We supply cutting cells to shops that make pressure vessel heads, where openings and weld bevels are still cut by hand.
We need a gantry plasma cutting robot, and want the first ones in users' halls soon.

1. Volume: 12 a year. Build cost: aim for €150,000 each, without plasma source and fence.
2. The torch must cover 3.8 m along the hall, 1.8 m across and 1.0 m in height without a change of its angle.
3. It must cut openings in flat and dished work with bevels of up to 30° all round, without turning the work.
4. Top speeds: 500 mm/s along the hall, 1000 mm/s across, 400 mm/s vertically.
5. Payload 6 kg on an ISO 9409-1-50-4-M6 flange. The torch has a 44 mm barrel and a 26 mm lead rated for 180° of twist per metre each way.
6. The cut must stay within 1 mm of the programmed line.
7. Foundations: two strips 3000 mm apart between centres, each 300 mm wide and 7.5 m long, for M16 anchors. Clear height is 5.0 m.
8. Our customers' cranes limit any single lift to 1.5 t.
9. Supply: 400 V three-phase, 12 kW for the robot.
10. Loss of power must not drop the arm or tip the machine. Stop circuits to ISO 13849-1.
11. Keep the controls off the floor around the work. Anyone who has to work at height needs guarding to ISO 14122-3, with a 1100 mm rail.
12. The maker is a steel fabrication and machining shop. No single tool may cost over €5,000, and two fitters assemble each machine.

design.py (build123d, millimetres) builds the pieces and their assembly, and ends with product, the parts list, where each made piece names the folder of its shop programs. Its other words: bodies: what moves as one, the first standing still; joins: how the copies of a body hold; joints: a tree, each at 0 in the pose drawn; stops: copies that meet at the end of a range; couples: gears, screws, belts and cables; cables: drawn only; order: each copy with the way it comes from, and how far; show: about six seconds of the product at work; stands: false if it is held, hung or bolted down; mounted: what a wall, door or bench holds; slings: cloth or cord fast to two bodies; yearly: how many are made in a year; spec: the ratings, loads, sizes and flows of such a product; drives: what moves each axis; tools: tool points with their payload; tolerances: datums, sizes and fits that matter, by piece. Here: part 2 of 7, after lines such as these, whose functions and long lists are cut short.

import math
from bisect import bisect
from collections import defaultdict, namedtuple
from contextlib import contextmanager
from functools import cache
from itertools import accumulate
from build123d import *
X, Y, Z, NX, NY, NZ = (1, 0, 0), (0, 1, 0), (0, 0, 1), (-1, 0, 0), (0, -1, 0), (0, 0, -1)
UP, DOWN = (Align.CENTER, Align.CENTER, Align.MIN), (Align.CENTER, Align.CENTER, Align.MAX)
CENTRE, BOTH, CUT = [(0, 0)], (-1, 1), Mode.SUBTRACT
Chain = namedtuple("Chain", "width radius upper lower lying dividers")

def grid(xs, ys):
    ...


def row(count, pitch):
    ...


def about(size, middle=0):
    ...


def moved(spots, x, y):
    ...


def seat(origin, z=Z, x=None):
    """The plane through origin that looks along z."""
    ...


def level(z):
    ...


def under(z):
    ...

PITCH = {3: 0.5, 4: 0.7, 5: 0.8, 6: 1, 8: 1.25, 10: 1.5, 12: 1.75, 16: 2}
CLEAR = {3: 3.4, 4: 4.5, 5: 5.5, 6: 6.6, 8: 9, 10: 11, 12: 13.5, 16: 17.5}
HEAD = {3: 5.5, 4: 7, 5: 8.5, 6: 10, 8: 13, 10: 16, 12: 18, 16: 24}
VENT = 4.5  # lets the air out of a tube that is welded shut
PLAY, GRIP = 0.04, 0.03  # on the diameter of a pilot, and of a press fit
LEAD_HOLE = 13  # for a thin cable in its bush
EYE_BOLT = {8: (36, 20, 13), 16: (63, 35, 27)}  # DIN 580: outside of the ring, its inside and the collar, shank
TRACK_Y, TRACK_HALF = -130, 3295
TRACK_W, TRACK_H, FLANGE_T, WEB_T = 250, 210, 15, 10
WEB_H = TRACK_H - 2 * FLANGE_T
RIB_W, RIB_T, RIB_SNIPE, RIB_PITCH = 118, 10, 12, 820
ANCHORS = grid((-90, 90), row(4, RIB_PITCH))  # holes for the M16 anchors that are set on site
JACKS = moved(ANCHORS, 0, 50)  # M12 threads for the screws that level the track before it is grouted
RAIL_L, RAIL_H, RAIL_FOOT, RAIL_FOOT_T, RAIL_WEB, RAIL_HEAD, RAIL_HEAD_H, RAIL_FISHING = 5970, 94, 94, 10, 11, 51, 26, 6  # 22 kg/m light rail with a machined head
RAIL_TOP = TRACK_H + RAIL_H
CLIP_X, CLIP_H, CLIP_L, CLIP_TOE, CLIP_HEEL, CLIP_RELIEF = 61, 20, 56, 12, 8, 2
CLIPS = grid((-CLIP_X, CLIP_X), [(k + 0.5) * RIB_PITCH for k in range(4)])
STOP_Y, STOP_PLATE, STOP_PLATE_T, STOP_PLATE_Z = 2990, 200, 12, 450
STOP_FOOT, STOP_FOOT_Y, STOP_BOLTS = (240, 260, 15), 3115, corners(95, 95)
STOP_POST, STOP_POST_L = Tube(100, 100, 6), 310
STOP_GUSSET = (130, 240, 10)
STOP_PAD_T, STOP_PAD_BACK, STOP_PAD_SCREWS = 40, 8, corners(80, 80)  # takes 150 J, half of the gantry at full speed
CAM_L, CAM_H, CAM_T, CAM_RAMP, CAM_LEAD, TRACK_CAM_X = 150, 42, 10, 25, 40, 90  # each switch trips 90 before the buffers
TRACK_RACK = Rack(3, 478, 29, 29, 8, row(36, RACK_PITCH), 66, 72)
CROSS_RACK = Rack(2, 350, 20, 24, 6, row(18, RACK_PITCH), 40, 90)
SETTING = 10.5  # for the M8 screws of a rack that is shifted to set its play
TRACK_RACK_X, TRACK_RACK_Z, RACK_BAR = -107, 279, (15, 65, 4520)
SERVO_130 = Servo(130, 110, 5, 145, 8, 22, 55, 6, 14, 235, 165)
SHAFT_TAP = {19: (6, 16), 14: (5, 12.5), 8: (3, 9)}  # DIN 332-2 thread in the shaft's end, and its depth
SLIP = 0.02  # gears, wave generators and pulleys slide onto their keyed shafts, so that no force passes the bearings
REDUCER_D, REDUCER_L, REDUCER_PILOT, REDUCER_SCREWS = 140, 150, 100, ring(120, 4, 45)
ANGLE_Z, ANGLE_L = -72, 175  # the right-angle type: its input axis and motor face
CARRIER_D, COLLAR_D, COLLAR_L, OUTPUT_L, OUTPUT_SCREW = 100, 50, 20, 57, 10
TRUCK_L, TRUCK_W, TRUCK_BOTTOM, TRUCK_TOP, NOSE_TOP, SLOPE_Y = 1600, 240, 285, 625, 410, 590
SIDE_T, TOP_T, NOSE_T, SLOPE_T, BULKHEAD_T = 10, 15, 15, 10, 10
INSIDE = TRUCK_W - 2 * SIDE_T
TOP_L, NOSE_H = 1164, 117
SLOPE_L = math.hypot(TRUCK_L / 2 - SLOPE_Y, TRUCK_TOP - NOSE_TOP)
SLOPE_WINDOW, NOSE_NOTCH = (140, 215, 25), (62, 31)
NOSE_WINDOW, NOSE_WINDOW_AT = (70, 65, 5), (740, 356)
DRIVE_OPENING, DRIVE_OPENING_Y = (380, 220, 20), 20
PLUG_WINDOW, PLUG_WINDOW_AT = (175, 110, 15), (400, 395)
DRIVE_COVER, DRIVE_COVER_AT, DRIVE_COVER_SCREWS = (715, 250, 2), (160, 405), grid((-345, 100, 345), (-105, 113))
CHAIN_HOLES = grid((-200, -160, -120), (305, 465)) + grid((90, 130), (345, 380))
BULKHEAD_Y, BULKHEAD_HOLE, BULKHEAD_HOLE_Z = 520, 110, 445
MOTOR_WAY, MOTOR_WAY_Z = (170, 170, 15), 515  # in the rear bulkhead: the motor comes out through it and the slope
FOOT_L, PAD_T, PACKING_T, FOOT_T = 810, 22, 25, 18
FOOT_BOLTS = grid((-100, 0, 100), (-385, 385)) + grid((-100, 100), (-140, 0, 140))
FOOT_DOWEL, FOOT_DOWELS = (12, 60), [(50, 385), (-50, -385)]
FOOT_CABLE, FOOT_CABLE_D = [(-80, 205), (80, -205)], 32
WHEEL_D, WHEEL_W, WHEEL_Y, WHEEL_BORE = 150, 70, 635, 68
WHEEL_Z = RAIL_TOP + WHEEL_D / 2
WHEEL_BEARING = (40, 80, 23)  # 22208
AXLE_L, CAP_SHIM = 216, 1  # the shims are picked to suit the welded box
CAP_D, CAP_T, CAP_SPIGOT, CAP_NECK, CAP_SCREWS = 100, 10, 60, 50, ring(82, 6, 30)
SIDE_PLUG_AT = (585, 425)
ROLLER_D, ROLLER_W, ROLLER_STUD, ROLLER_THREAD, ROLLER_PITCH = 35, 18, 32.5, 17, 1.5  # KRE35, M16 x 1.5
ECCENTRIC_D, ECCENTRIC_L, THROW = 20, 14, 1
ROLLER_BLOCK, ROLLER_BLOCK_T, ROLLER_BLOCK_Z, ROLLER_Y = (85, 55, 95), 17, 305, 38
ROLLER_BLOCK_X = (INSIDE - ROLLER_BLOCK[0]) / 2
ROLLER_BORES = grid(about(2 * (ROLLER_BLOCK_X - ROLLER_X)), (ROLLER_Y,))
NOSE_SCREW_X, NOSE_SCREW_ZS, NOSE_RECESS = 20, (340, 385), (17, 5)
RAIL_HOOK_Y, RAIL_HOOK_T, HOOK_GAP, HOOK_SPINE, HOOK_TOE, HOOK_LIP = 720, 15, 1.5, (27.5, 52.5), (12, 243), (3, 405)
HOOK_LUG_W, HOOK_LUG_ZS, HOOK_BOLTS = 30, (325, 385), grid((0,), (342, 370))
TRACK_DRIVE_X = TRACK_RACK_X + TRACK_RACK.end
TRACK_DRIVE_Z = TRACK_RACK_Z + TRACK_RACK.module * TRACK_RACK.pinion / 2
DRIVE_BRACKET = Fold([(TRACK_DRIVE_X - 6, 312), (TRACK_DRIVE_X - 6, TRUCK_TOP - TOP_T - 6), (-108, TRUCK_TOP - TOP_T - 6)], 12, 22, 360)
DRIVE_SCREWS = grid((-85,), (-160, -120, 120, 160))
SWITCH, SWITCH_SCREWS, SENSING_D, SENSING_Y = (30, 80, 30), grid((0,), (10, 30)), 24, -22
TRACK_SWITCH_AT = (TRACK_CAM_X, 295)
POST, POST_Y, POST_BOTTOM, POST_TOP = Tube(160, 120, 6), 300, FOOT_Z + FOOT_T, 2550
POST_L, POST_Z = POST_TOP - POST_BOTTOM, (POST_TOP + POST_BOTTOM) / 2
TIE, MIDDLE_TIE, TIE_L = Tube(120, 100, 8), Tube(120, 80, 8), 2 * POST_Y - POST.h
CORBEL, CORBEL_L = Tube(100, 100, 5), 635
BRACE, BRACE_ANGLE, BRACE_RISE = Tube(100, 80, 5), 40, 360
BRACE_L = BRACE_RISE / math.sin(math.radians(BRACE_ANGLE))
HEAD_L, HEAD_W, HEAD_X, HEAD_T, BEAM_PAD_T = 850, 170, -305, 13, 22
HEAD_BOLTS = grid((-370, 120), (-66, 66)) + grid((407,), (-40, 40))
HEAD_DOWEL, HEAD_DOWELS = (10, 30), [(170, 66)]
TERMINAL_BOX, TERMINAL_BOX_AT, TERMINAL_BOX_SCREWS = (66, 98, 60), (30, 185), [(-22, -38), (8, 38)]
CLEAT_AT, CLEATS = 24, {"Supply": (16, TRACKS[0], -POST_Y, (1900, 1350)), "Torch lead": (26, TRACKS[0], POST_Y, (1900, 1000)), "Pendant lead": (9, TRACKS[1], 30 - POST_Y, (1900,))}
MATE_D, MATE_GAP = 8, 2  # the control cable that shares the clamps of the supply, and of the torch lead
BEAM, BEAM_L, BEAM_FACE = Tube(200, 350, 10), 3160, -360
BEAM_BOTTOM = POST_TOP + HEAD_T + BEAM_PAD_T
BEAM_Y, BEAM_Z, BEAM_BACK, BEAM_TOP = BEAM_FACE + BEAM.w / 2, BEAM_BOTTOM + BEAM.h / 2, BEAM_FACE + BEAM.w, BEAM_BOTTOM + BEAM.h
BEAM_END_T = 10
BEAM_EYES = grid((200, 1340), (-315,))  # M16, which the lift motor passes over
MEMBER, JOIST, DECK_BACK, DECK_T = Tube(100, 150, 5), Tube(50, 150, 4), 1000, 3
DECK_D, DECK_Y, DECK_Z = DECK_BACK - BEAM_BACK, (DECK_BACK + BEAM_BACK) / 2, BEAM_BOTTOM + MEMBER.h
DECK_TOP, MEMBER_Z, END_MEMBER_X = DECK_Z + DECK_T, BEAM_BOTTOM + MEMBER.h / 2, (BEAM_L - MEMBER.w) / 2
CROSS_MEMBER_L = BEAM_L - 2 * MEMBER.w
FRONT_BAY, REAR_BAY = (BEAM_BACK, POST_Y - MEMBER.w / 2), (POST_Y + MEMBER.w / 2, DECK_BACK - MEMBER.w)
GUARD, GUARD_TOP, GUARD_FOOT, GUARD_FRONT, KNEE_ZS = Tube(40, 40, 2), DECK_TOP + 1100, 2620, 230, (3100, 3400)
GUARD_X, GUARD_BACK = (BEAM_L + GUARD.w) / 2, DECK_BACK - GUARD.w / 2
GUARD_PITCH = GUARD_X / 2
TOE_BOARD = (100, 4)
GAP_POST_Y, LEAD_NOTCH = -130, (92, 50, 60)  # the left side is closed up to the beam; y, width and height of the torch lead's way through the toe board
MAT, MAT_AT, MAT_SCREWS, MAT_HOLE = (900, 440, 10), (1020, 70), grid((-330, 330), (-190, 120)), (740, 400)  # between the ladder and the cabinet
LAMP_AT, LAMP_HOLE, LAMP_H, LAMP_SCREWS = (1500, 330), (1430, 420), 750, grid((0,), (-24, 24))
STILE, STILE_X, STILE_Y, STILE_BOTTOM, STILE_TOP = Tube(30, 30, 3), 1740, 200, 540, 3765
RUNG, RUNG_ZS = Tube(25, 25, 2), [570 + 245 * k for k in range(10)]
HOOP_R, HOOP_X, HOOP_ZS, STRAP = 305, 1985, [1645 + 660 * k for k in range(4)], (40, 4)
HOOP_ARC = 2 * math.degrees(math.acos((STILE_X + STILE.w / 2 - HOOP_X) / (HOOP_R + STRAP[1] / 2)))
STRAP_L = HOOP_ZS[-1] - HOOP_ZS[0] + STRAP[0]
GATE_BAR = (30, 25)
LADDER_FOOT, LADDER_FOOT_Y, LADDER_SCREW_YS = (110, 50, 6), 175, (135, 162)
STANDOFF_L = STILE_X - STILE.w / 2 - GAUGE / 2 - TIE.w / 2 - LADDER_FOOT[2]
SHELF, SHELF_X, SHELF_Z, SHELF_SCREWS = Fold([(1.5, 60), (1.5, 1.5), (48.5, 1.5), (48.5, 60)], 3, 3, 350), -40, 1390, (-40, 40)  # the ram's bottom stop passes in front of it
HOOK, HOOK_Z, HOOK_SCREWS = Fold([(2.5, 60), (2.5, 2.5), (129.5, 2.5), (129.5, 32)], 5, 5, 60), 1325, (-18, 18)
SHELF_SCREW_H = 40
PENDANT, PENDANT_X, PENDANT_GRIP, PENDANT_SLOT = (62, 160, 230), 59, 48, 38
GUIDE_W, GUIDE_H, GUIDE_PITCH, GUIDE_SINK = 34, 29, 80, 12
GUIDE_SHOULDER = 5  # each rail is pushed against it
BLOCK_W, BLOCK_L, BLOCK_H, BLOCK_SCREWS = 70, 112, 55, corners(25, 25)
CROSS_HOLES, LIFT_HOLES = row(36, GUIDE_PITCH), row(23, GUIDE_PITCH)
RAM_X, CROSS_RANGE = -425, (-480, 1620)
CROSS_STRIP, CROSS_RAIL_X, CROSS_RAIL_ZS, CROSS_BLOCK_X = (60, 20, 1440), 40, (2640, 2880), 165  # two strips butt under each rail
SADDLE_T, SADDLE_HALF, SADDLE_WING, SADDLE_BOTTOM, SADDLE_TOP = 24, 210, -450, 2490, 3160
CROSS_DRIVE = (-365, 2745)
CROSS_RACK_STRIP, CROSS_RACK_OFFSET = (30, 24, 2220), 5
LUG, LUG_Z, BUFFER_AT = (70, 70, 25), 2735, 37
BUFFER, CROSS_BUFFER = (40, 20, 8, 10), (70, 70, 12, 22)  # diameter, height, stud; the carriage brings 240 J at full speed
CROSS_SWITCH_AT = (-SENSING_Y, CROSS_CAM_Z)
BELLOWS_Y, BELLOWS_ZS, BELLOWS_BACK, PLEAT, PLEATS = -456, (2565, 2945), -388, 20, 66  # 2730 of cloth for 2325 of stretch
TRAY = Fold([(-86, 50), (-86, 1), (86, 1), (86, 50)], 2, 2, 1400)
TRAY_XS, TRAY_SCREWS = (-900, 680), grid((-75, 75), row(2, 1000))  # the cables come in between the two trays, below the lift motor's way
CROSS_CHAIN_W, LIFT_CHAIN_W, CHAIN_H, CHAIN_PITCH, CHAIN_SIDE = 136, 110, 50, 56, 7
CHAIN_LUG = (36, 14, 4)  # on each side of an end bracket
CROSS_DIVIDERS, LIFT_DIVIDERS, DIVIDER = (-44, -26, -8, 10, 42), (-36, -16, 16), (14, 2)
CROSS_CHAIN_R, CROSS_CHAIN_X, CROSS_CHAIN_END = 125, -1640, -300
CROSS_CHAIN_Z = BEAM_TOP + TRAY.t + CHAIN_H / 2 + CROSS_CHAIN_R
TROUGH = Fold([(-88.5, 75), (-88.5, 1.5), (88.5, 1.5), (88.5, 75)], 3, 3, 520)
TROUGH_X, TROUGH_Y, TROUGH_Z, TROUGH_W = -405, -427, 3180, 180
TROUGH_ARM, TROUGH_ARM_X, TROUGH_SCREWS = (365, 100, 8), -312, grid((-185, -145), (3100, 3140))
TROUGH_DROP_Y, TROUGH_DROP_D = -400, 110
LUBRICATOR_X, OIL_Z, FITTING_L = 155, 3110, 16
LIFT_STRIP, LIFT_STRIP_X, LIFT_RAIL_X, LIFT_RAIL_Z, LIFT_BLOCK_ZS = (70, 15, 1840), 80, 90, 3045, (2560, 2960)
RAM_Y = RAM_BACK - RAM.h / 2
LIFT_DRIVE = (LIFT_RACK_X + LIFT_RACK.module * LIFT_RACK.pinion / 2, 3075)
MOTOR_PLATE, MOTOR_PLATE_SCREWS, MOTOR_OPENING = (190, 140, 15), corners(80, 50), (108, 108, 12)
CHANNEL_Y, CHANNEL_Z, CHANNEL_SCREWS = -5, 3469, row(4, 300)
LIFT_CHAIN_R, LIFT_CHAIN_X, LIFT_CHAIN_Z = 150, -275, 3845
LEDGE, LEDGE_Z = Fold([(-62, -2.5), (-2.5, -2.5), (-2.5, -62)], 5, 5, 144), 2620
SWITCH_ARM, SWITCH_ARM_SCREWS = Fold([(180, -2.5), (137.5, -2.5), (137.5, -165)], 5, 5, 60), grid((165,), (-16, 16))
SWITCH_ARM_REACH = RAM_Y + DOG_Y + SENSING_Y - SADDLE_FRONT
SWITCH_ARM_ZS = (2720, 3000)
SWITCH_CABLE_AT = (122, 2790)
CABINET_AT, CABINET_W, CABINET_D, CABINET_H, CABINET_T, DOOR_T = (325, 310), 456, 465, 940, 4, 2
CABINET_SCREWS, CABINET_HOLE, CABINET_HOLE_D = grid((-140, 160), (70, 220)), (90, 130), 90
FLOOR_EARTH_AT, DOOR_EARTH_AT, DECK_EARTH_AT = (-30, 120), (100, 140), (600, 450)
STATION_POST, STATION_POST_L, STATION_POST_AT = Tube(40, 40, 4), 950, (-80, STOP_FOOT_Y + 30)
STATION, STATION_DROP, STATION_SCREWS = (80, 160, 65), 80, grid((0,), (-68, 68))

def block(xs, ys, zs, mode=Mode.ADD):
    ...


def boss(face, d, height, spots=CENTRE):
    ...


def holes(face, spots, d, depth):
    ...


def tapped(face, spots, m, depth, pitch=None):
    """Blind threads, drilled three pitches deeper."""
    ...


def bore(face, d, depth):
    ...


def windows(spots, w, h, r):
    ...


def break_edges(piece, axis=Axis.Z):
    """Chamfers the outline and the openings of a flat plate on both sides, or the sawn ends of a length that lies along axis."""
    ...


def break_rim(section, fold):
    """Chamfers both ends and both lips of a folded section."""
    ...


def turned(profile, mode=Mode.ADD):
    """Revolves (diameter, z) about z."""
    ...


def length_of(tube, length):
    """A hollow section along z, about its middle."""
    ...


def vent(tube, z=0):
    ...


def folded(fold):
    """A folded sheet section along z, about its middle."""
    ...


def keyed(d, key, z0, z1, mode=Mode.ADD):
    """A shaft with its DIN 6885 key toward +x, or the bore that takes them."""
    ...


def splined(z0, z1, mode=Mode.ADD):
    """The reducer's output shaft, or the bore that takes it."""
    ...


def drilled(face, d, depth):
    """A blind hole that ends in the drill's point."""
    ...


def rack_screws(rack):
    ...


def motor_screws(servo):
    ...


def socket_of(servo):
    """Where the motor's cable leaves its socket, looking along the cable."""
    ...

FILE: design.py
@cache
def make_servo_case(servo):
    """Stator, brake and encoder; the flange is on z = 0, the shaft points up."""
    f, encoder = servo.frame, 0.16 * servo.length
    notch = servo.circle / 2 * math.sqrt(0.5) - HEAD[servo.screw] / 2 - 0.5
    with BuildPart() as case:
        with BuildSketch():
            RectangleRounded(f, f, 0.08 * f)
        extrude(amount=-servo.flange)
        with BuildSketch(level(-servo.flange)) as stator:
            Rectangle(f, 2 * notch)
            Rectangle(2 * notch, f)
            chamfer(stator.vertices(), 0.03 * f)
        extrude(amount=servo.flange + encoder - servo.length)
        turned([(0, -servo.length), (0.68 * f, -servo.length), (0.76 * f, 0.06 * f - servo.length), (0.76 * f, encoder - servo.length), (0, encoder - servo.length)])
        boss(level(0), servo.pilot - PLAY, servo.pilot_l)
        boss(socket_of(servo).reverse(), 0.24 * f, 0.3 * f)
        holes(level(0), motor_screws(servo), CLEAR[servo.screw], servo.flange)
        holes(level(servo.pilot_l), CENTRE, servo.shaft + 0.1, 0.78 * servo.length)
        holes(level(-0.16 * servo.length), CENTRE, 0.45 * f + 0.2, 0.42 * servo.length)
    return case.part


@cache
def make_servo_rotor(servo, end_tapped=False):
    with BuildPart() as rotor:
        boss(level(-0.74 * servo.length), servo.shaft, 0.74 * servo.length + servo.shaft_l)
        boss(level(0.1 - 0.58 * servo.length), 0.45 * servo.frame, 0.42 * servo.length - 0.2)
        keyed(servo.shaft, servo.key, 0.35 * servo.shaft_l, servo.shaft_l - 1)
        if end_tapped:
            holes(level(servo.shaft_l), CENTRE, *SHAFT_TAP[servo.shaft])
    return rotor.part


def shaft_seat(servo, mouth, behind=0):
    """The keyed bore of an input gear or a wave generator; its floor stops on the shaft's end. The motor's face lies behind the origin."""
    floor = servo.shaft_l - behind
    bore(under(mouth), servo.shaft + SLIP, floor - mouth)
    keyed(servo.shaft, servo.key, mouth, floor, CUT)


def motor_face(angled):
    return seat((-ANGLE_L, 0, ANGLE_Z), X, NZ) if angled else level(-REDUCER_L)


def input_length(angled):
    return ANGLE_L - CARRIER_D / 2 - 0.5 if angled else REDUCER_L - 45.5


@cache
def make_reducer_housing(angled):
    """Its flange is on z = 0, the output points up."""
    face = motor_face(angled)
    with BuildPart() as housing:
        if angled:
            boss(under(0), REDUCER_D, 14)
            with BuildSketch(level(ANGLE_Z)):
                RectangleRounded(REDUCER_D + 1, REDUCER_D + 1, 12)
            extrude(amount=REDUCER_D / 2 + 0.5, both=True)
        boss(face, REDUCER_D - 1, ANGLE_L - 50 if angled else REDUCER_L)
        with BuildSketch(face):
            RectangleRounded(SERVO_130.frame, SERVO_130.frame, 10)
        extrude(amount=27)
        boss(level(0), REDUCER_PILOT - PLAY, 4)
        holes(level(0), REDUCER_SCREWS, 10, 20)
        holes(level(4), CENTRE, COLLAR_D + 0.1, 20)
        holes(level(-14.9), CENTRE, CARRIER_D + 0.1, 75.2 if angled else 30.2)
        back = face.reverse()
        holes(back, CENTRE, SERVO_130.pilot, SERVO_130.pilot_l + 1)
        holes(back, CENTRE, 45.1, 62.1)
        holes(back, CENTRE, 20.1, input_length(angled) + 2)
        holes(back, motor_screws(SERVO_130), 8, 20)
    return housing.part


@cache
def make_reducer_output(angled):
    with BuildPart() as shaft:
        back = -90 if angled else -45
        turned([(0, back), (CARRIER_D, back), (CARRIER_D, -15), (COLLAR_D, -15), (COLLAR_D, COLLAR_L), (0, COLLAR_L)])
        splined(COLLAR_L, OUTPUT_L)
        holes(level(OUTPUT_L), CENTRE, OUTPUT_SCREW, 22)
    return shaft.part


@cache
def make_reducer_input(angled):
    """Sun gear with its clamping hub; placed by the motor's face."""
    with BuildPart() as hub:
        turned([(0, 8), (45, 8), (45, 62), (20, 62), (20, input_length(angled)), (0, input_length(angled))])
        keyed(SERVO_130.shaft, SERVO_130.key, 0, SERVO_130.shaft_l, CUT)
    return hub.part


@cache
def make_limit_switch(on_end):
    """Senses through a disc on its end, or on its broad face."""
    with BuildPart() as switch:
        with BuildSketch():
            RectangleRounded(*SWITCH[:2], 2)
        extrude(amount=SWITCH[2])
        holes(level(SWITCH[2]), SWITCH_SCREWS, CLEAR[5], SWITCH[2])
        holes(level(SWITCH[2]), SWITCH_SCREWS, 9.5, 6)
        holes(seat((0, -SWITCH[1] / 2, SWITCH[2] / 2), NY) if on_end else seat((0, SENSING_Y, SWITCH[2])), CENTRE, SENSING_D, 0.5)
    return switch.part


@cache
def make_buffer(size):
    d, high, m, stud = size
    with BuildPart() as buffer:
        turned([(0, -stud), (m, -stud), (m, 0), (d, 0), (d, high - 2), (d - 4, high), (0, high)])
    return buffer.part


@cache
def make_dowel(d, length):
    with BuildPart() as pin:
        Cylinder(d / 2, length, align=UP)
        chamfer(pin.edges().filter_by(GeomType.CIRCLE), 1)
    return pin.part


@cache
def make_washer(d, outside, t):
    with BuildPart() as washer:
        Cylinder(outside / 2, t, align=UP)
        holes(level(t), CENTRE, d, t)
    return washer.part


@cache
def make_eye_bolt(m):
    outside, inside, shank = EYE_BOLT[m]
    cord = (outside - inside) / 2
    with BuildPart() as eye:
        turned([(0, -shank), (m - 1, -shank), (m, 0.5 - shank), (m, 0), (inside, 0), (inside, 0.4 * cord), (0.7 * inside, 0.8 * cord), (0, 0.8 * cord)])
        with Locations(seat((0, 0, outside / 2 + 0.5), Y)):
            Torus((outside - cord) / 2, cord / 2)
    return eye.part


def flat_bar(size, spots=(), d=0):
    """Across x, along y, standing on z = 0."""
    with BuildPart() as bar:
        Box(size[0], size[2], size[1], align=UP)
        break_edges(bar, Axis.Y)
        if spots:
            holes(level(size[1]), spots, d, size[1])
    return bar.part


def rail_strip(size, across, spots):
    """The seat of a profile rail that lies at x = across, with a shoulder on its -x side."""
    w, t, length = size
    with BuildPart() as strip:
        Box(w, length, t, align=UP)
        holes(level(t), grid((across,), spots), 8, t)
        block((-w / 2, across - GUIDE_W / 2), about(length), (t, t + GUIDE_SHOULDER))
    return strip.part


def plain_tube(tube, length, vented=True):
    with BuildPart() as piece:
        length_of(tube, length)
        if vented:
            vent(tube)
        else:
            break_edges(piece)
    return piece.part


# ---------------------------------------------------------------- Tracks


@cache
def make_track_foot():
    with BuildPart() as foot:
        add(flat_bar((TRACK_W, FLANGE_T, TRACK_HALF), ANCHORS, CLEAR[16]))
        holes(level(FLANGE_T), JACKS, 12, FLANGE_T)
    return foot.part


@cache
def make_track_web():
    return flat_bar((WEB_T, WEB_H, TRACK_HALF))


@cache
def make_track_flange():
    return flat_bar((TRACK_W, FLANGE_T, TRACK_HALF), moved(CLIPS + moved(STOP_BOLTS, 0, STOP_FOOT_Y), 0, -TRACK_HALF / 2), 12)


@cache
def make_track_rib():
    with BuildPart() as rib:
        with BuildSketch() as outline:
            Rectangle(RIB_W, WEB_H)
            chamfer(outline.vertices().group_by(Axis.X)[0], RIB_SNIPE)
        extrude(amount=RIB_T / 2, both=True)
    return rib.part


@cache
def make_rack_bar():
    thick, high, length = RACK_BAR
    return flat_bar((high, thick, length), [(TRACK_RACK_Z + y - TRACK_H - high / 2, x) for x, y in rack_screws(TRACK_RACK)], SETTING)


@cache
def make_running_rail():
    neck = RAIL_H - RAIL_HEAD_H
    with BuildPart() as rail:
        with BuildSketch(Plane.XZ) as profile:
            flank = [(RAIL_FOOT / 2, 0), (RAIL_FOOT / 2, RAIL_FOOT_T), (33, RAIL_FOOT_T), (RAIL_WEB / 2 + 5, 17), (RAIL_WEB / 2, 24), (RAIL_WEB / 2, neck - RAIL_FISHING), (RAIL_HEAD / 2, neck), (RAIL_HEAD / 2, RAIL_H)]
            Polygon(*flank, *[(-x, z) for x, z in flank[::-1]], align=None)
            fillet(profile.vertices().group_by(Axis.Y)[-1], 6)
        extrude(amount=RAIL_L / 2, both=True)
    return rail.part


@cache
def make_rail_clip():
    """Stands on its heel, so that the bolt draws its toe down on the rail's foot."""
    toe = RAIL_FOOT / 2 - CLIP_X
    with BuildPart() as clip:
        with BuildSketch(Plane.XZ):
            Polygon((toe, CLIP_RELIEF), (-toe, CLIP_RELIEF), (-toe, 0), (CLIP_HEEL - toe, 0), (CLIP_HEEL - toe, CLIP_H), (toe - CLIP_TOE, CLIP_H), (toe - CLIP_TOE, RAIL_FOOT_T), (toe, RAIL_FOOT_T), align=None)
        extrude(amount=CLIP_L / 2, both=True)
        holes(level(CLIP_H), CENTRE, CLEAR[12], CLIP_H)
    return clip.part


@cache
def make_stop_foot():
    with BuildPart() as foot:
        with BuildSketch():
            RectangleRounded(*STOP_FOOT[:2], 8)
        extrude(amount=STOP_FOOT[2])
        break_edges(foot)
        holes(level(STOP_FOOT[2]), STOP_BOLTS, CLEAR[12], STOP_FOOT[2])
    return foot.part


@cache
def make_stop_post():
    return plain_tube(STOP_POST, STOP_POST_L, vented=False)


@cache
def make_stop_plate():
    with BuildPart() as plate:
        with BuildSketch():
            RectangleRounded(STOP_PLATE, STOP_PLATE, 8)
        extrude(amount=STOP_PLATE_T)
        holes(level(STOP_PLATE_T), STOP_PAD_SCREWS, 10, STOP_PLATE_T)
    return plate.part


@cache
def make_stop_pad():
    with BuildPart() as pad:
        with BuildSketch():
            RectangleRounded(STOP_PLATE, STOP_PLATE, 8)
        extrude(amount=STOP_PAD_T)
        holes(level(STOP_PAD_T), STOP_PAD_SCREWS, CLEAR[10], STOP_PAD_T)
        holes(level(STOP_PAD_T), STOP_PAD_SCREWS, HEAD[10] + 2, STOP_PAD_T - STOP_PAD_BACK)
    return pad.part


def gusset(w, h, t):
    with BuildPart() as plate:
        with BuildSketch():
            Polygon((10, 0), (w, 0), (w, 12), (12, h), (0, h), (0, 10), align=None)
        extrude(amount=t / 2, both=True)
    return plate.part


@cache
def make_stop_gusset():
    return gusset(*STOP_GUSSET)


@cache
def make_station_post():
    with BuildPart() as post:
        length_of(STATION_POST, STATION_POST_L)
        break_edges(post)
        holes(seat((0, STATION_POST.h / 2, STATION_POST_L / 2 - STATION_DROP), Y), STATION_SCREWS, 5, STATION_POST.wall)
    return post.part


def enclosure(size, screws):
    """A small case with the seam of its lid; its screws sit in wells."""
    w, h, deep = size
    with BuildSketch() as outline:
        RectangleRounded(w, h, 6)
    extrude(outline.sketch, amount=deep)
    with BuildSketch(level(0.75 * deep)) as seam:
        RectangleRounded(w + 2, h + 2, 7)
        RectangleRounded(w - 2, h - 2, 5, mode=CUT)
    extrude(seam.sketch, amount=1, mode=CUT)
    holes(level(deep), screws, CLEAR[5], deep)
    holes(level(deep), screws, 10, deep - 10)


@cache
def make_stop_station():
    """Emergency stop, reset button, and two sockets in its side."""
    w, _, deep = STATION
    with BuildPart() as station:
        enclosure(STATION, STATION_SCREWS)
        boss(level(deep), 22, 10, [(0, 30), (0, -30)])
        boss(level(deep + 10), 40, 14, [(0, 30)])
        boss(seat((w / 2, 0, 25), X), 16, 14, grid((-30, 30), (0,)))
    return station.part


@cache
def make_limit_cam():
    with BuildPart() as cam:
        with BuildSketch():
            Polygon((-CAM_L / 2, 0), (CAM_L / 2, 0), (CAM_L / 2 - CAM_RAMP, CAM_H), (CAM_RAMP - CAM_L / 2, CAM_H), align=None)
        extrude(amount=CAM_T / 2, both=True)
    return cam.part


# ---------------------------------------------------------------- End carriages


def truck_side(opened, covered=False):
    with BuildPart() as side:
        with BuildSketch():
            end = [(TRUCK_L / 2, TRUCK_BOTTOM), (TRUCK_L / 2, NOSE_TOP), (SLOPE_Y, TRUCK_TOP)]
            Polygon(*end, *[(-y, z) for y, z in end[::-1]], align=None)
            windows(grid((-NOSE_WINDOW_AT[0], NOSE_WINDOW_AT[0]), NOSE_WINDOW_AT[1:]), *NOSE_WINDOW)
            if opened:
                w, h, r = DRIVE_OPENING
                windows([(DRIVE_OPENING_Y, TRUCK_BOTTOM)], w, 2 * h, r)
                windows([PLUG_WINDOW_AT], *PLUG_WINDOW)
        extrude(amount=SIDE_T)
        if not opened:
            holes(level(SIDE_T), CHAIN_HOLES, 10, SIDE_T)
        break_edges(side)
        for s in BOTH:
            holes(level(SIDE_T), [(s * WHEEL_Y, WHEEL_Z)], CAP_SPIGOT, SIDE_T)
            holes(level(SIDE_T), moved(CAP_SCREWS, s * WHEEL_Y, WHEEL_Z) + [(s * SIDE_PLUG_AT[0], SIDE_PLUG_AT[1])], 8, SIDE_T)
        if covered:
            holes(level(SIDE_T), moved(DRIVE_COVER_SCREWS, *DRIVE_COVER_AT), 6, SIDE_T)
    return side.part


@cache
def make_truck_outer_side():
    return truck_side(opened=True)


@cache
def make_truck_inner_side():
    return truck_side(opened=False)


@cache
def make_truck_drive_side():
    """The side of the pinion, on both end carriages."""
    return truck_side(opened=True, covered=True)


@cache
def make_drive_cover():
    """Guards the pinion where it runs into the rack."""
    with BuildPart() as cover:
        with BuildSketch():
            RectangleRounded(*DRIVE_COVER[:2], 8)
        extrude(amount=DRIVE_COVER[2])
        break_edges(cover)
        holes(level(DRIVE_COVER[2]), DRIVE_COVER_SCREWS, CLEAR[6], DRIVE_COVER[2])
    return cover.part


@cache
def make_truck_top():
    with BuildPart() as top:
        Box(INSIDE, TOP_L, TOP_T, align=UP)
        break_edges(top)
        holes(level(TOP_T), FOOT_CABLE, FOOT_CABLE_D, TOP_T)
        holes(level(TOP_T), DRIVE_SCREWS, 10, TOP_T)
    return top.part


@cache
def make_truck_slope():
    with BuildPart() as slope:
        with BuildSketch():
            Rectangle(INSIDE, int(SLOPE_L))
            windows(CENTRE, *SLOPE_WINDOW)
        extrude(amount=-SLOPE_T)
        break_edges(slope)
    return slope.part


NOSE_SCREWS = [(s * ROLLER_BLOCK_X + u * NOSE_SCREW_X, z) for s in BOTH for u in BOTH for z in NOSE_SCREW_ZS]


@cache
def make_truck_nose():
    with BuildPart() as nose:
        block(about(INSIDE), (TRUCK_BOTTOM, TRUCK_BOTTOM + NOSE_H), (-NOSE_T, 0))
        block(about(NOSE_NOTCH[0]), (TRUCK_BOTTOM, TRUCK_BOTTOM + NOSE_NOTCH[1]), (-NOSE_T, 0), CUT)
        holes(level(0), NOSE_SCREWS, CLEAR[8], NOSE_T)
        holes(level(0), NOSE_SCREWS, *NOSE_RECESS)
    return nose.part


def truck_bulkhead(rear):
    with BuildPart() as bulkhead:
        block(about(INSIDE), (TRUCK_BOTTOM, TRUCK_TOP - TOP_T), about(BULKHEAD_T))
        block(about(NOSE_NOTCH[0] + 20), (TRUCK_BOTTOM, TRUCK_BOTTOM + NOSE_NOTCH[1]), about(BULKHEAD_T), CUT)
        if rear:
            with BuildSketch(), Locations((0, MOTOR_WAY_Z)):
                RectangleRounded(*MOTOR_WAY)
            extrude(amount=BULKHEAD_T, both=True, mode=CUT)
        else:
            holes(level(BULKHEAD_T / 2), [(0, BULKHEAD_HOLE_Z)], BULKHEAD_HOLE, BULKHEAD_T)
        break_edges(bulkhead)
        if not rear:
            holes(level(BULKHEAD_T / 2), moved(SWITCH_SCREWS, *TRACK_SWITCH_AT), 5, BULKHEAD_T)
    return bulkhead.part


@cache
def make_truck_bulkhead():
    return truck_bulkhead(rear=False)


@cache
def make_rear_bulkhead():
    return truck_bulkhead(rear=True)


def leg_plate(thickness, d, grip=0):
    with BuildPart() as plate:
        with BuildSketch():
            RectangleRounded(TRUCK_W, FOOT_L, 4)
        extrude(amount=thickness)
        break_edges(plate)
        holes(level(thickness), FOOT_CABLE, FOOT_CABLE_D, thickness)
        holes(level(thickness), FOOT_BOLTS, d, thickness)
        holes(level(thickness), FOOT_DOWELS, FOOT_DOWEL[0] - grip, thickness)
    return plate.part


@cache
def make_truck_pad():
    return leg_plate(PAD_T, 16, GRIP)


@cache
def make_leg_packing():
    return leg_plate(PACKING_T, CLEAR[16])


@cache
def make_wheel():
    half, (_, seat_d, seat_l) = WHEEL_W / 2, WHEEL_BEARING
    with BuildPart() as wheel:
        side = [(WHEEL_BORE, half - seat_l), (seat_d - GRIP, half - seat_l), (seat_d - GRIP, half - 1), (seat_d + 2, half), (WHEEL_D - 6, half), (WHEEL_D, half - 3)]
        turned(side + [(d, -z) for d, z in side[::-1]])
    return wheel.part


@cache
def make_axle():
    d, half = WHEEL_BEARING[0] - 0.02, AXLE_L / 2
    with BuildPart() as axle:
        turned([(0, -half), (d - 3, -half), (d, 1.5 - half), (d, half - 1.5), (d - 3, half), (0, half)])
    return axle.part


@cache
def make_axle_cap():
    """Carries the axle's end and locates the bearing's inner ring; a long screw in its middle thread forces it off."""
    reach, d, floor = (TRUCK_W - WHEEL_W) / 2 + CAP_SHIM, WHEEL_BEARING[0], (AXLE_L - TRUCK_W) / 2 - CAP_SHIM
    with BuildPart() as cap:
        turned([(0, CAP_T), (CAP_D - 3, CAP_T), (CAP_D, CAP_T - 1.5), (CAP_D, 0), (CAP_SPIGOT - PLAY, 0), (CAP_SPIGOT - PLAY, 15 - reach), (CAP_NECK, 10 - reach), (CAP_NECK, 0.5 - reach), (CAP_NECK - 1, -reach),
                (d + 2, -reach), (d + 0.02, 1 - reach), (d + 0.02, floor), (0, floor)])
        holes(level(CAP_T), CAP_SCREWS, CLEAR[8], CAP_T)
        holes(level(CAP_T), CENTRE, 8, CAP_T - floor)
    return cap.part


@cache
def make_cap_shim():
    with BuildPart() as shim:
        Cylinder(CAP_D / 2, CAP_SHIM, align=UP)
        holes(level(CAP_SHIM), CENTRE, CAP_SPIGOT + 1, CAP_SHIM)
        holes(level(CAP_SHIM), CAP_SCREWS, CLEAR[8], CAP_SHIM)
    return shim.part


@cache
def make_roller_block():
    """Fits either side of the rail; its end bears on the side plate, which takes the roller's thrust."""
    w, deep, high = ROLLER_BLOCK
    with BuildPart() as holder:
        block(about(w), (0, ROLLER_BLOCK_T), (0, high))
        block(about(w), (0, deep), (0, ROLLER_BLOCK_T))
        holes(level(ROLLER_BLOCK_T), ROLLER_BORES, ECCENTRIC_D, ROLLER_BLOCK_T)
        holes(seat((0, 0, 0), NY), grid((-NOSE_SCREW_X, NOSE_SCREW_X), [z - ROLLER_BLOCK_Z for z in NOSE_SCREW_ZS]), 8, ROLLER_BLOCK_T)
    return holder.part


@cache
def make_hook_lug():
    """Stands in from the middle of a nose plate; a rail hook hangs on each side of it."""
    with BuildPart() as lug:
        block(about(HOOK_LUG_W), (NOSE_T - TRUCK_L / 2 + RAIL_HOOK_Y, RAIL_HOOK_T / 2), HOOK_LUG_ZS)
        holes(seat((HOOK_LUG_W / 2, 0, 0), X), HOOK_BOLTS, 8, HOOK_LUG_W)
    return lug.part

@cache
def make_rail_hook():
    """Its lip lies on the lug and carries the load; its toe follows the underside of the rail's head."""
    (inner, outer), (toe, bottom), (lip, top), (low, high), face = HOOK_SPINE, HOOK_TOE, HOOK_LIP, HOOK_LUG_ZS, HOOK_LUG_W / 2
    under_head = lambda x: round(RAIL_TOP - RAIL_HEAD_H - HOOK_GAP + (x - RAIL_HEAD / 2) * 2 * RAIL_FISHING / (RAIL_HEAD - RAIL_WEB), 1)
    with BuildPart() as hook:
        with BuildSketch():
            Polygon((toe, bottom + 7), (toe + 7, bottom), (outer - 12, bottom), (outer, bottom + 12), (outer, top - 12), (outer - 12, top), (lip, top), (lip, high), (face, high), (face, low),
                    (inner, low + face - inner), (inner, under_head(inner)), (toe, under_head(toe)), align=None)
        extrude(amount=RAIL_HOOK_T / 2, both=True)
        holes(seat((outer, 0, 0), X, NZ), HOOK_BOLTS, CLEAR[8], outer - face)
    return hook.part


@cache
def make_roller_stud():
    with BuildPart() as stud:
        low = -ROLLER_W - 6
        turned([(0, low), (26, low), (26, low + 0.9), (20, low + 0.9), (20, low + ROLLER_W + 1.1), (26, low + ROLLER_W + 1.1), (26, 0), (16, 0), (16, ROLLER_STUD), (0, ROLLER_STUD)])
        boss(level(0), ECCENTRIC_D - PLAY, ECCENTRIC_L, [(-THROW, 0)])
        with BuildSketch(level(low)):
            RegularPolygon(4, 6, major_radius=False)
        extrude(amount=6, mode=CUT)
    return stud.part


@cache
def make_roller_ring():
    with BuildPart() as roller:
        turned([(20.06, -5), (ROLLER_D - 1, -5), (ROLLER_D, -5.5), (ROLLER_D, -4.5 - ROLLER_W), (ROLLER_D - 1, -5 - ROLLER_W), (20.06, -5 - ROLLER_W)])
    return roller.part


@cache
def make_drive_bracket():
    face = seat((TRACK_DRIVE_X, TRACK_DRIVE_Z, 0), X)
    with BuildPart() as bracket:
        folded(DRIVE_BRACKET)
        break_rim(bracket, DRIVE_BRACKET)
        holes(face, CENTRE, REDUCER_PILOT + 0.3, DRIVE_BRACKET.t)
        holes(face, REDUCER_SCREWS, CLEAR[10], DRIVE_BRACKET.t)
        holes(seat((0, TRUCK_TOP - TOP_T, 0), Y), DRIVE_SCREWS, CLEAR[10], DRIVE_BRACKET.t)
    return bracket.part


# ---------------------------------------------------------------- Legs, beam and deck


@cache
def make_leg_foot():
    return leg_plate(FOOT_T, CLEAR[16])


@cache
def make_post():
    return plain_tube(POST, POST_L)


@cache
def make_pendant_post():
    with BuildPart() as post:
        length_of(POST, POST_L)
        vent(POST)
        holes(seat((0, -POST.h / 2, SHELF_Z + SHELF_SCREW_H - POST_Z), NY), grid(SHELF_SCREWS, (0,)), 6, POST.wall)
        holes(seat((POST.w / 2, 0, HOOK_Z + SHELF_SCREW_H - POST_Z), X), grid(HOOK_SCREWS, (0,)), 6, POST.wall)
    return post.part


def tie(tube, box_screws=()):
    with BuildPart() as piece:
        length_of(tube, TIE_L)
        holes(seat((tube.w / 2, 0, 0), X), [(0, s * y) for s in BOTH for y in LADDER_SCREW_YS], 8, tube.wall)
        if box_screws:
            holes(seat((0, -tube.h / 2, 0), NY), box_screws, 5, tube.wall)
    return piece.part


@cache
def make_leg_tie():
    """All four have the holes of the terminal box."""
    return tie(TIE, moved(TERMINAL_BOX_SCREWS, *TERMINAL_BOX_AT))


@cache
def make_terminal_box():
    with BuildPart() as box:
        enclosure(TERMINAL_BOX, TERMINAL_BOX_SCREWS)
    return box.part


@cache
def make_middle_tie():
    return tie(MIDDLE_TIE)


@cache
def make_corbel():
    return plain_tube(CORBEL, CORBEL_L, vented=False)


@cache
def make_knee_brace():
    """Its lower end is cut to the post, its upper end to the corbel."""
    a = math.radians(BRACE_ANGLE)
    with BuildPart() as brace:
        length_of(BRACE, BRACE_L + 200)
        split(bisect_by=Plane((0, 0, -BRACE_L / 2), z_dir=(-math.sin(a), 0, math.cos(a))), keep=Keep.TOP)
        split(bisect_by=Plane((0, 0, BRACE_L / 2), z_dir=(math.cos(a), 0, math.sin(a))), keep=Keep.BOTTOM)
        holes(seat((BRACE.w / 2, 0, 0), X), CENTRE, VENT, BRACE.wall)
    return brace.part


def head_plate(thickness, d, grip=0):
    with BuildPart() as plate:
        with BuildSketch():
            RectangleRounded(HEAD_L, HEAD_W, 6)
        extrude(amount=thickness)
        break_edges(plate)
        holes(level(thickness), HEAD_BOLTS, d, thickness)
        holes(level(thickness), HEAD_DOWELS, HEAD_DOWEL[0] - grip, thickness)
    return plate.part


def beside(d):
    """From the middle of a cable to the middle of its mate."""
    return (d + MATE_D) / 2 + MATE_GAP


@cache
def make_cable_cleat(d, mated):
    """Two jaws on a weld plate, about a cable along y."""
    with BuildPart() as cleat:
        block(about(d + 30), about(30), (0, CLEAT_AT + d / 2 + 8))
        holes(seat((0, 15, CLEAT_AT), Y), CENTRE, d, 30)
        if mated:
            holes(seat((beside(d), 15, CLEAT_AT), Y), CENTRE, MATE_D, 30)
    return cleat.part


@cache
def make_leg_head():
    return head_plate(HEAD_T, CLEAR[12])


@cache
def make_beam_pad():
    return head_plate(BEAM_PAD_T, 12, GRIP)


@cache
def make_beam():
    with BuildPart() as beam:
        length_of(BEAM, BEAM_L)
        for x in TRAY_XS:
            holes(seat((0, BEAM.h / 2, x), Y), TRAY_SCREWS, 6, BEAM.wall)
        holes(seat((0, BEAM.h / 2, CROSS_CHAIN_END - CHAIN_LUG[0] / 2), Y, Z), chain_screws(CROSS_CHAIN_W), 5, BEAM.wall)
        holes(seat((0, BEAM.h / 2, 0), Y, Z), moved(BEAM_EYES, 0, -BEAM_Y), 16, BEAM.wall)
        vent(BEAM)
    return beam.part


@cache
def make_beam_end():
    with BuildPart() as end:
        with BuildSketch() as outline:
            Polygon((BELLOWS_Y, BELLOWS_ZS[0]), (BELLOWS_BACK, BELLOWS_ZS[0]), (BELLOWS_BACK, BEAM_BOTTOM), (BEAM_BACK, BEAM_BOTTOM), (BEAM_BACK, BEAM_TOP), (BEAM_FACE, BEAM_TOP), (BEAM_FACE, BELLOWS_ZS[1]),
                    (BELLOWS_Y, BELLOWS_ZS[1]), align=None)
            fillet(outline.vertices().group_by(Axis.X)[0], 5)
        extrude(amount=BEAM_END_T / 2, both=True)
        break_edges(end)
    return end.part


@cache
def make_cross_strip():
    return rail_strip(CROSS_STRIP, 0, row(len(CROSS_HOLES) // 2, GUIDE_PITCH))


def rack_strip(size, rack, across):
    with BuildPart() as strip:
        Box(size[0], size[2], size[1], align=UP)
        tapped(level(size[1]), grid((across,), rack.screws), rack.screw, 14)
    return strip.part


@cache
def make_cross_rack_strip():
    return rack_strip(CROSS_RACK_STRIP, CROSS_RACK, -CROSS_RACK_OFFSET)


@cache
def make_stop_lug():
    w, h, t = LUG
    with BuildPart() as lug:
        block(about(w), (0, h), about(t))
        holes(level(t / 2), [(0, BUFFER_AT)], CROSS_BUFFER[2], t)
    return lug.part


@cache
def make_striker():
    w, h, t = LUG
    with BuildPart() as striker:
        block(about(w), (0, h), about(t))
    return striker.part


@cache
def make_end_member():
    """Both have the holes of the signal tower."""
    with BuildPart() as member:
        length_of(MEMBER, DECK_D)
        break_edges(member)
        holes(seat((LAMP_AT[0] - END_MEMBER_X, MEMBER.h / 2, DECK_Y - LAMP_AT[1]), Y), LAMP_SCREWS, 5, MEMBER.wall)
    return member.part


@cache
def make_cross_member():
    return plain_tube(MEMBER, CROSS_MEMBER_L)


@cache
def make_front_joist():
    return plain_tube(JOIST, FRONT_BAY[1] - FRONT_BAY[0])


@cache
def make_rear_joist():
    return plain_tube(JOIST, REAR_BAY[1] - REAR_BAY[0])


DECK_SCREWS = [*moved(CABINET_SCREWS, *CABINET_AT), *moved(MAT_SCREWS, *MAT_AT), DECK_EARTH_AT]


@cache
def make_deck():
    with BuildPart() as deck:
        block(about(BEAM_L), (BEAM_BACK, DECK_BACK), (0, DECK_T))
        break_edges(deck)
        holes(level(DECK_T), moved([CABINET_HOLE], *CABINET_AT), CABINET_HOLE_D, DECK_T)
        holes(level(DECK_T), DECK_SCREWS, CLEAR[6], DECK_T)
        holes(level(DECK_T), [LAMP_HOLE, MAT_HOLE], LEAD_HOLE, DECK_T)
        holes(level(DECK_T), moved(LAMP_SCREWS, *LAMP_AT), CLEAR[5], DECK_T)
    return deck.part


@cache
def make_safety_mat():
    with BuildPart() as mat:
        Box(*MAT, align=UP)
        chamfer(mat.faces().sort_by(Axis.Z)[-1].edges(), 4)
        holes(level(MAT[2]), MAT_SCREWS, CLEAR[6], MAT[2])
        holes(level(MAT[2]), MAT_SCREWS, 12, MAT[2] - 4)
    return mat.part


SIDE_POST_L, BACK_POST_L = GUARD_TOP - GUARD.h - GUARD_FOOT, GUARD_TOP - GUARD.h - DECK_TOP
SIDE_RAIL_L, SIDE_KNEE_L, BACK_KNEE_L = GUARD_BACK - GUARD_FRONT + GUARD.w, GUARD_BACK - GUARD_FRONT - GUARD.w, GUARD_PITCH - GUARD.w
SIDE_TOE_L = GUARD_BACK - GUARD_FRONT - TOE_BOARD[1]
GAP_RAIL_L, GAP_TOE_L = GUARD_FRONT - GAP_POST_Y, GUARD_FRONT - GUARD.w / 2 - BEAM_BACK


@cache
def make_guard_side_post():
    return plain_tube(GUARD, SIDE_POST_L, vented=False)


@cache
def make_guard_back_post():
    return plain_tube(GUARD, BACK_POST_L)


@cache
def make_guard_side_rail():
    return plain_tube(GUARD, SIDE_RAIL_L, vented=False)


@cache
def make_guard_back_rail():
    return plain_tube(GUARD, BEAM_L)


@cache
def make_side_knee_rail():
    return plain_tube(GUARD, SIDE_KNEE_L)


@cache
def make_back_knee_rail():
    return plain_tube(GUARD, BACK_KNEE_L)


@cache
def make_back_toe_board():
    return flat_bar((*TOE_BOARD, BEAM_L))


@cache
def make_side_toe_board():
    return flat_bar((*TOE_BOARD, SIDE_TOE_L))


@cache
def make_gap_rail():
    return plain_tube(GUARD, GAP_RAIL_L, vented=False)


@cache
def make_gap_knee_rail():
    return plain_tube(GUARD, GAP_RAIL_L - GUARD.w)


@cache
def make_gap_toe_board():
    """The torch lead comes in through its notch."""
    (wide, t), (y, w, high) = TOE_BOARD, LEAD_NOTCH
    with BuildPart() as board:
        add(flat_bar((wide, t, GAP_TOE_L)))
        block((-wide / 2, high - wide / 2), about(w, BEAM_BACK + GAP_TOE_L / 2 - y), (0, t), CUT)
    return board.part


@cache
def make_stile():
    return plain_tube(STILE, STILE_TOP - STILE_BOTTOM, vented=False)


@cache
def make_rung():
    return plain_tube(RUNG, 2 * STILE_Y - STILE.h)


@cache
def make_hoop():
    with BuildPart() as hoop:
        with BuildSketch(Plane.XZ.rotated((0, 0, -HOOP_ARC / 2))):
            with Locations((HOOP_R, 0)):
                Rectangle(STRAP[1], STRAP[0])
        revolve(axis=Axis.Z, revolution_arc=HOOP_ARC)
    return hoop.part


@cache
def make_cage_strap():
    return flat_bar((*STRAP, STRAP_L))


@cache
def make_exit_gate():
    """Hangs on one stile, closes against the other, and opens toward the deck."""
    (w, t), half = GATE_BAR, STILE_Y + STILE.w / 2
    with BuildPart() as gate:
        for s in BOTH:
            block((-t, 0), (s * (half - w), s * half), (KNEE_ZS[0] - GUARD.h / 2, GUARD_TOP))
        for z in (*KNEE_ZS, GUARD_TOP - GUARD.h / 2):
            block((-t, 0), about(2 * half - w), about(GUARD.h, z))
    return gate.part


@cache
def make_ladder_standoff():
    return plain_tube(STILE, STANDOFF_L)


@cache
def make_ladder_foot():
    """Turned over for the other stile."""
    with BuildPart() as foot:
        with BuildSketch():
            RectangleRounded(*LADDER_FOOT[:2], 5)
        extrude(amount=LADDER_FOOT[2])
        holes(level(LADDER_FOOT[2]), [(y - LADDER_FOOT_Y, 0) for y in LADDER_SCREW_YS], CLEAR[8], LADDER_FOOT[2])
    return foot.part


def pendant_channel(fold, screws):
    with BuildPart() as channel:
        folded(fold)
        break_rim(channel, fold)
        holes(seat((fold.t, SHELF_SCREW_H, 0), X), grid((0,), screws), CLEAR[6], fold.t)
        holes(seat((fold.line[-1][0] + fold.t / 2, SHELF_SCREW_H, 0), X), grid((0,), screws), 13, fold.t)
    return channel.part


@cache
def make_pendant_shelf():
    return pendant_channel(SHELF, [SHELF_X - x for x in SHELF_SCREWS])


@cache
def make_pendant_hook():
    return pendant_channel(HOOK, HOOK_SCREWS)


@cache
def make_pendant():
    """Hangs by its grip from z = 0, its back on x = 0."""
    deep, wide, high = PENDANT
    with BuildPart() as pendant:
        with BuildSketch(Plane.XZ) as outline:
            Polygon((0, PENDANT_GRIP), (deep, PENDANT_GRIP), (deep, -high + 90), (deep - 22, -high), (-14, -high), (-14, -high + 70), (12, -90), (0, -46), align=None)
            fillet(outline.vertices(), 7)
        extrude(amount=wide / 2, both=True)
        fillet(pendant.faces().filter_by(Axis.Y).edges(), 5)
        with BuildSketch(seat((deep, 0, -PENDANT_SLOT / 2), X)):
            RectangleRounded(HOOK.length + 14, PENDANT_SLOT, 6)
        extrude(amount=-deep, mode=CUT)
        with BuildSketch(seat((deep, 0, -78), X)):
            RectangleRounded(wide - 40, 68, 4)
        extrude(amount=-2, mode=CUT)
        boss(seat((deep, 52, 24), X), 30, 14)
        boss(seat((deep, 0, -124), X), 14, 2, grid(row(6, 22), (0,)))
    return pendant.part


@cache
def make_signal_tower():
    with BuildPart() as tower:
        turned([(0, 0), (64, 0), (64, 6), (26, 8), (26, 30), (16, 30), (16, LAMP_H - 220), (44, LAMP_H - 205), (44, LAMP_H - 150), (40, LAMP_H - 148), (44, LAMP_H - 146), (44, LAMP_H - 106), (40, LAMP_H - 104),
                (44, LAMP_H - 102), (44, LAMP_H - 60), (0, LAMP_H - 60)])
        holes(level(8), LAMP_SCREWS, CLEAR[5], 8)
        holes(level(8), LAMP_SCREWS, 10, 3)
    return tower.part


@cache
def make_signal_lens():
    with BuildPart() as lens:
        turned([(0, LAMP_H - 60), (46, LAMP_H - 60), (46, LAMP_H - 5), (38, LAMP_H), (0, LAMP_H)])
    return lens.part


# ---------------------------------------------------------------- Cross carriage


def bellows(length):
    """A pleated channel from x = 0, with a frame at each end."""
    def channel(x, inset, thick):
        y, (low, high) = BELLOWS_Y + inset, (BELLOWS_ZS[0] + inset, BELLOWS_ZS[1] - inset)
        return Wire.make_polygon([(x, *p) for p in ((BELLOWS_BACK, low), (y, low), (y, high), (BEAM_FACE - 2, high), (BEAM_FACE - 2, high - thick), (y + thick, high - thick),
                                                    (y + thick, low + thick), (BELLOWS_BACK, low + thick))])

    with BuildPart() as cover:
        add(Solid.make_loft([channel(2 + (length - 4) * k / (2 * PLEATS), PLEAT * (k % 2), 1.5) for k in range(2 * PLEATS + 1)], ruled=True), clean=False)
        for x in (0, length - 2):
            extrude(Face(channel(x, 0, PLEAT + 2)), amount=2, dir=X, clean=False)
    return cover.part


@cache
def make_left_bellows():
    return bellows(RAM_X + SADDLE_WING + BEAM_L / 2)


@cache
def make_right_bellows():
    return bellows(BEAM_L / 2 - RAM_X - SADDLE_HALF)


def chain_screws(width):
    return grid((0,), about(width + CHAIN_LUG[1]))


def chain_ends(size):
    """The faces that the end brackets are screwed to."""
    _, radius, upper, lower, lying, _ = size
    return seat((upper, radius, 0), NX), seat((lower - CHAIN_LUG[0] / 2, -radius - CHAIN_H / 2, 0), Y) if lying else seat((lower, -radius, 0), NX)


def drag_chain(size):
    """Two runs along +x, upper and lower long, joined by a half turn about the origin."""
    width, radius, upper, lower, _, dividers = size

    def link(s):
        if abs(s) > math.pi * radius / 2:
            return Location((abs(s) - math.pi * radius / 2, math.copysign(radius, s)))
        return Rot(0, 0, 180 - math.degrees(s / radius)) * Pos(radius, 0) * Rot(0, 0, 90)

    turn = math.pi * radius / 2
    links = [link(s) for s in range(round(14 - turn - lower), round(turn + upper - 12), CHAIN_PITCH)]
    with BuildPart() as chain:
        with BuildSketch() as band:
            Circle(radius + CHAIN_H / 2)
            Circle(radius - CHAIN_H / 2, mode=CUT)
            Rectangle(4 * radius, 4 * radius, align=(Align.MIN, Align.CENTER), mode=CUT)
            for y, length in ((radius, upper), (-radius, lower)):
                with Locations((length / 2, y)):
                    Rectangle(length, CHAIN_H)
            with Locations(*links):
                Circle(6, mode=CUT)
        with BuildSketch() as bars:
            with Locations(*links), Locations((0, CHAIN_H / 2 - 3.5), (0, 3.5 - CHAIN_H / 2)):
                Rectangle(22, 5)
        with BuildSketch() as blades:
            with Locations(*links[1:-1:3]):
                Rectangle(DIVIDER[0], CHAIN_H - 7)
        for s in BOTH:
            extrude(Pos(0, 0, s * width / 2) * band.sketch, amount=-s * CHAIN_SIDE)
        extrude(bars.sketch, amount=width / 2 - CHAIN_SIDE, both=True)
        for lane in dividers:
            extrude(Pos(0, 0, -lane) * blades.sketch, amount=DIVIDER[1] / 2, both=True)
        for end in chain_ends(size):
            with BuildSketch(end) as lugs:
                RectangleRounded(CHAIN_LUG[0], width + 2 * CHAIN_LUG[1], 6)
                Rectangle(CHAIN_LUG[0], width - 2, mode=CUT)
            extrude(lugs.sketch, amount=CHAIN_LUG[2])
            holes(end.offset(CHAIN_LUG[2]), chain_screws(width), CLEAR[5], CHAIN_LUG[2])
    return chain.part


CROSS_RUNS = Chain(CROSS_CHAIN_W, CROSS_CHAIN_R, RAM_X + TROUGH_X - TROUGH_W / 2 - CROSS_CHAIN_X, CROSS_CHAIN_END - CROSS_CHAIN_X, True, CROSS_DIVIDERS)
LIFT_RUNS = Chain(LIFT_CHAIN_W, LIFT_CHAIN_R, LIFT_CHAIN_Z - LEDGE_Z, LIFT_CHAIN_Z - TROUGH_Z - TROUGH.t, False, LIFT_DIVIDERS)


@cache
def make_cross_chain():
    return drag_chain(CROSS_RUNS)


@cache
def make_lift_chain():
    return drag_chain(LIFT_RUNS)


@cache
def make_chain_tray():
    with BuildPart() as tray:
        folded(TRAY)
        break_rim(tray, TRAY)
        holes(seat((0, TRAY.t, 0), Y), TRAY_SCREWS, CLEAR[6], TRAY.t)
        holes(seat((0, TRAY.t, CROSS_CHAIN_END - CHAIN_LUG[0] / 2 - TRAY_XS[0]), Y, Z), chain_screws(CROSS_CHAIN_W), CLEAR[5], TRAY.t)
        holes(seat((0, TRAY.t, 0), Y, Z), moved(BEAM_EYES, -TRAY_XS[1], -BEAM_Y), CLEAR[16], TRAY.t)
    return tray.part


CROSS_BLOCKS = grid((-CROSS_BLOCK_X, CROSS_BLOCK_X), CROSS_RAIL_ZS)
LIFT_BLOCKS = grid((-LIFT_RAIL_X, LIFT_RAIL_X), LIFT_BLOCK_ZS)
CROSS_SWITCH_SCREWS = [(CROSS_SWITCH_AT[0] + y, CROSS_SWITCH_AT[1]) for _, y in SWITCH_SCREWS]
CROSS_PLATE_SCREWS = moved([(y, x) for x, y in MOTOR_PLATE_SCREWS], *CROSS_DRIVE)


def block_screws(blocks):
    return [spot for at in blocks for spot in moved(BLOCK_SCREWS, *at)]


@cache
def make_saddle():
    """The plate of the cross carriage, drawn as seen from the front."""
    top = level(SADDLE_T)
    with BuildPart() as saddle:
        with BuildSketch() as outline:
            Polygon((-SADDLE_HALF, SADDLE_BOTTOM), (SADDLE_HALF, SADDLE_BOTTOM), (SADDLE_HALF, SADDLE_TOP), (-SADDLE_HALF, SADDLE_TOP), (-SADDLE_HALF, BELLOWS_ZS[1]), (SADDLE_WING, BELLOWS_ZS[1]),
                    (SADDLE_WING, BELLOWS_ZS[0]), (-SADDLE_HALF, BELLOWS_ZS[0]), align=None)
            fillet(outline.vertices().filter_by(lambda v: v.X > SADDLE_WING), 12)
            windows([CROSS_DRIVE, LIFT_DRIVE], *MOTOR_OPENING)
        extrude(amount=SADDLE_T)
        break_edges(saddle)
        holes(top, CROSS_PLATE_SCREWS + moved(MOTOR_PLATE_SCREWS, *LIFT_DRIVE), 10, SADDLE_T)
        holes(top, block_screws(CROSS_BLOCKS + LIFT_BLOCKS), CLEAR[8], SADDLE_T)
        holes(top, TROUGH_SCREWS, 8, SADDLE_T)
        holes(top, [spot for z in SWITCH_ARM_ZS for spot in moved(SWITCH_ARM_SCREWS, 0, z)], 6, SADDLE_T)
        holes(top, [SWITCH_CABLE_AT], LEAD_HOLE, SADDLE_T)
        tapped(under(0), [(x, -z) for x, z in CROSS_SWITCH_SCREWS], 5, 13)
        gallery = seat((LUBRICATOR_X, SADDLE_TOP, SADDLE_T / 2), Y)
        tapped(gallery, CENTRE, 10, 12)
        drilled(gallery, 10 - PITCH[10], SADDLE_TOP - OIL_Z + 6)
        holes(top, [(LUBRICATOR_X, OIL_Z)], 5, SADDLE_T)
    return saddle.part


@cache
def make_lift_motor_plate():
    """Shifted in its screws' play to set the mesh; the cross drive has the same one."""
    w, h, t = MOTOR_PLATE
    with BuildPart() as plate:
        with BuildSketch():
            RectangleRounded(w, h, 10)
        extrude(amount=t)
        break_edges(plate)
        bore(level(t), REDUCER_PILOT, t)
        holes(level(t), REDUCER_SCREWS + MOTOR_PLATE_SCREWS, CLEAR[10], t)
    return plate.part


@cache
def make_chain_trough():
    """Takes the cables from the cross chain and carries the lift chain, which they enter from below."""
    mouth = seat((LIFT_CHAIN_X - LIFT_CHAIN_R - TROUGH_X, TROUGH.t, TROUGH_Y - RAM_Y - CHANNEL_Y), Y)
    inlet = seat((-TROUGH_W / 2, CROSS_CHAIN_Z + CROSS_CHAIN_R - TROUGH_Z, TROUGH_Y - BEAM_Y), NX)
    with BuildPart() as trough:
        folded(TROUGH)
        break_rim(trough, TROUGH)
        holes(seat((0, TROUGH.t, TROUGH_Y - TROUGH_DROP_Y), Y), CENTRE, TROUGH_DROP_D, TROUGH.t)
        for face, width, high in ((inlet, CROSS_CHAIN_W, 30), (mouth, LIFT_CHAIN_W, 38)):
            with BuildSketch(face):
                RectangleRounded(high, width - 2 * CHAIN_SIDE + 4, 5)
            extrude(amount=-TROUGH.t, mode=CUT)
            holes(face, chain_screws(width), CLEAR[5], TROUGH.t)
    return trough.part


@cache
def make_trough_end():
    with BuildPart() as end:
        with BuildSketch() as outline:
            Rectangle(TROUGH_W, TROUGH.line[0][1], align=(Align.CENTER, Align.MIN))
            fillet(outline.vertices().group_by(Axis.Y)[0], TROUGH.r + TROUGH.t)
        extrude(amount=TROUGH.t)
    return end.part


@cache
def make_trough_arm():
    w, h, t = TROUGH_ARM
    left, right = about(w, TROUGH_ARM_X)
    with BuildPart() as arm:
        with BuildSketch():
            Polygon((left, TROUGH_Z - 25), (left + 170, TROUGH_Z - h), (right, TROUGH_Z - h), (right, TROUGH_Z), (left, TROUGH_Z), align=None)
        extrude(amount=t)
        break_edges(arm)
        holes(level(t), TROUGH_SCREWS, CLEAR[8], t)
    return arm.part


@cache
def make_switch_arm():
    with BuildPart() as arm:
        folded(SWITCH_ARM)
        holes(seat((0, 0, 0), Y), SWITCH_ARM_SCREWS, CLEAR[6], SWITCH_ARM.t)
        holes(seat((SWITCH_ARM.line[1][0] + SWITCH_ARM.t / 2, SWITCH_ARM_REACH, 0), X), [(-y, 0) for _, y in SWITCH_SCREWS], 5, SWITCH_ARM.t)
    return arm.part


@cache
def make_lubricator():
    with BuildPart() as pot:
        turned([(0, -10), (10, -10), (10, 0), (22, 0), (22, 14), (56, 45), (66, 50), (66, 118), (70, 120), (70, 146), (64, 150), (0, 150)])
    return pot.part


@cache
def make_oil_fitting():
    with BuildPart() as fitting:
        turned([(2, -5), (5, -5), (5, 0), (9, 0), (9, FITTING_L), (4, FITTING_L), (4, 4), (2, 4)])
    return fitting.part
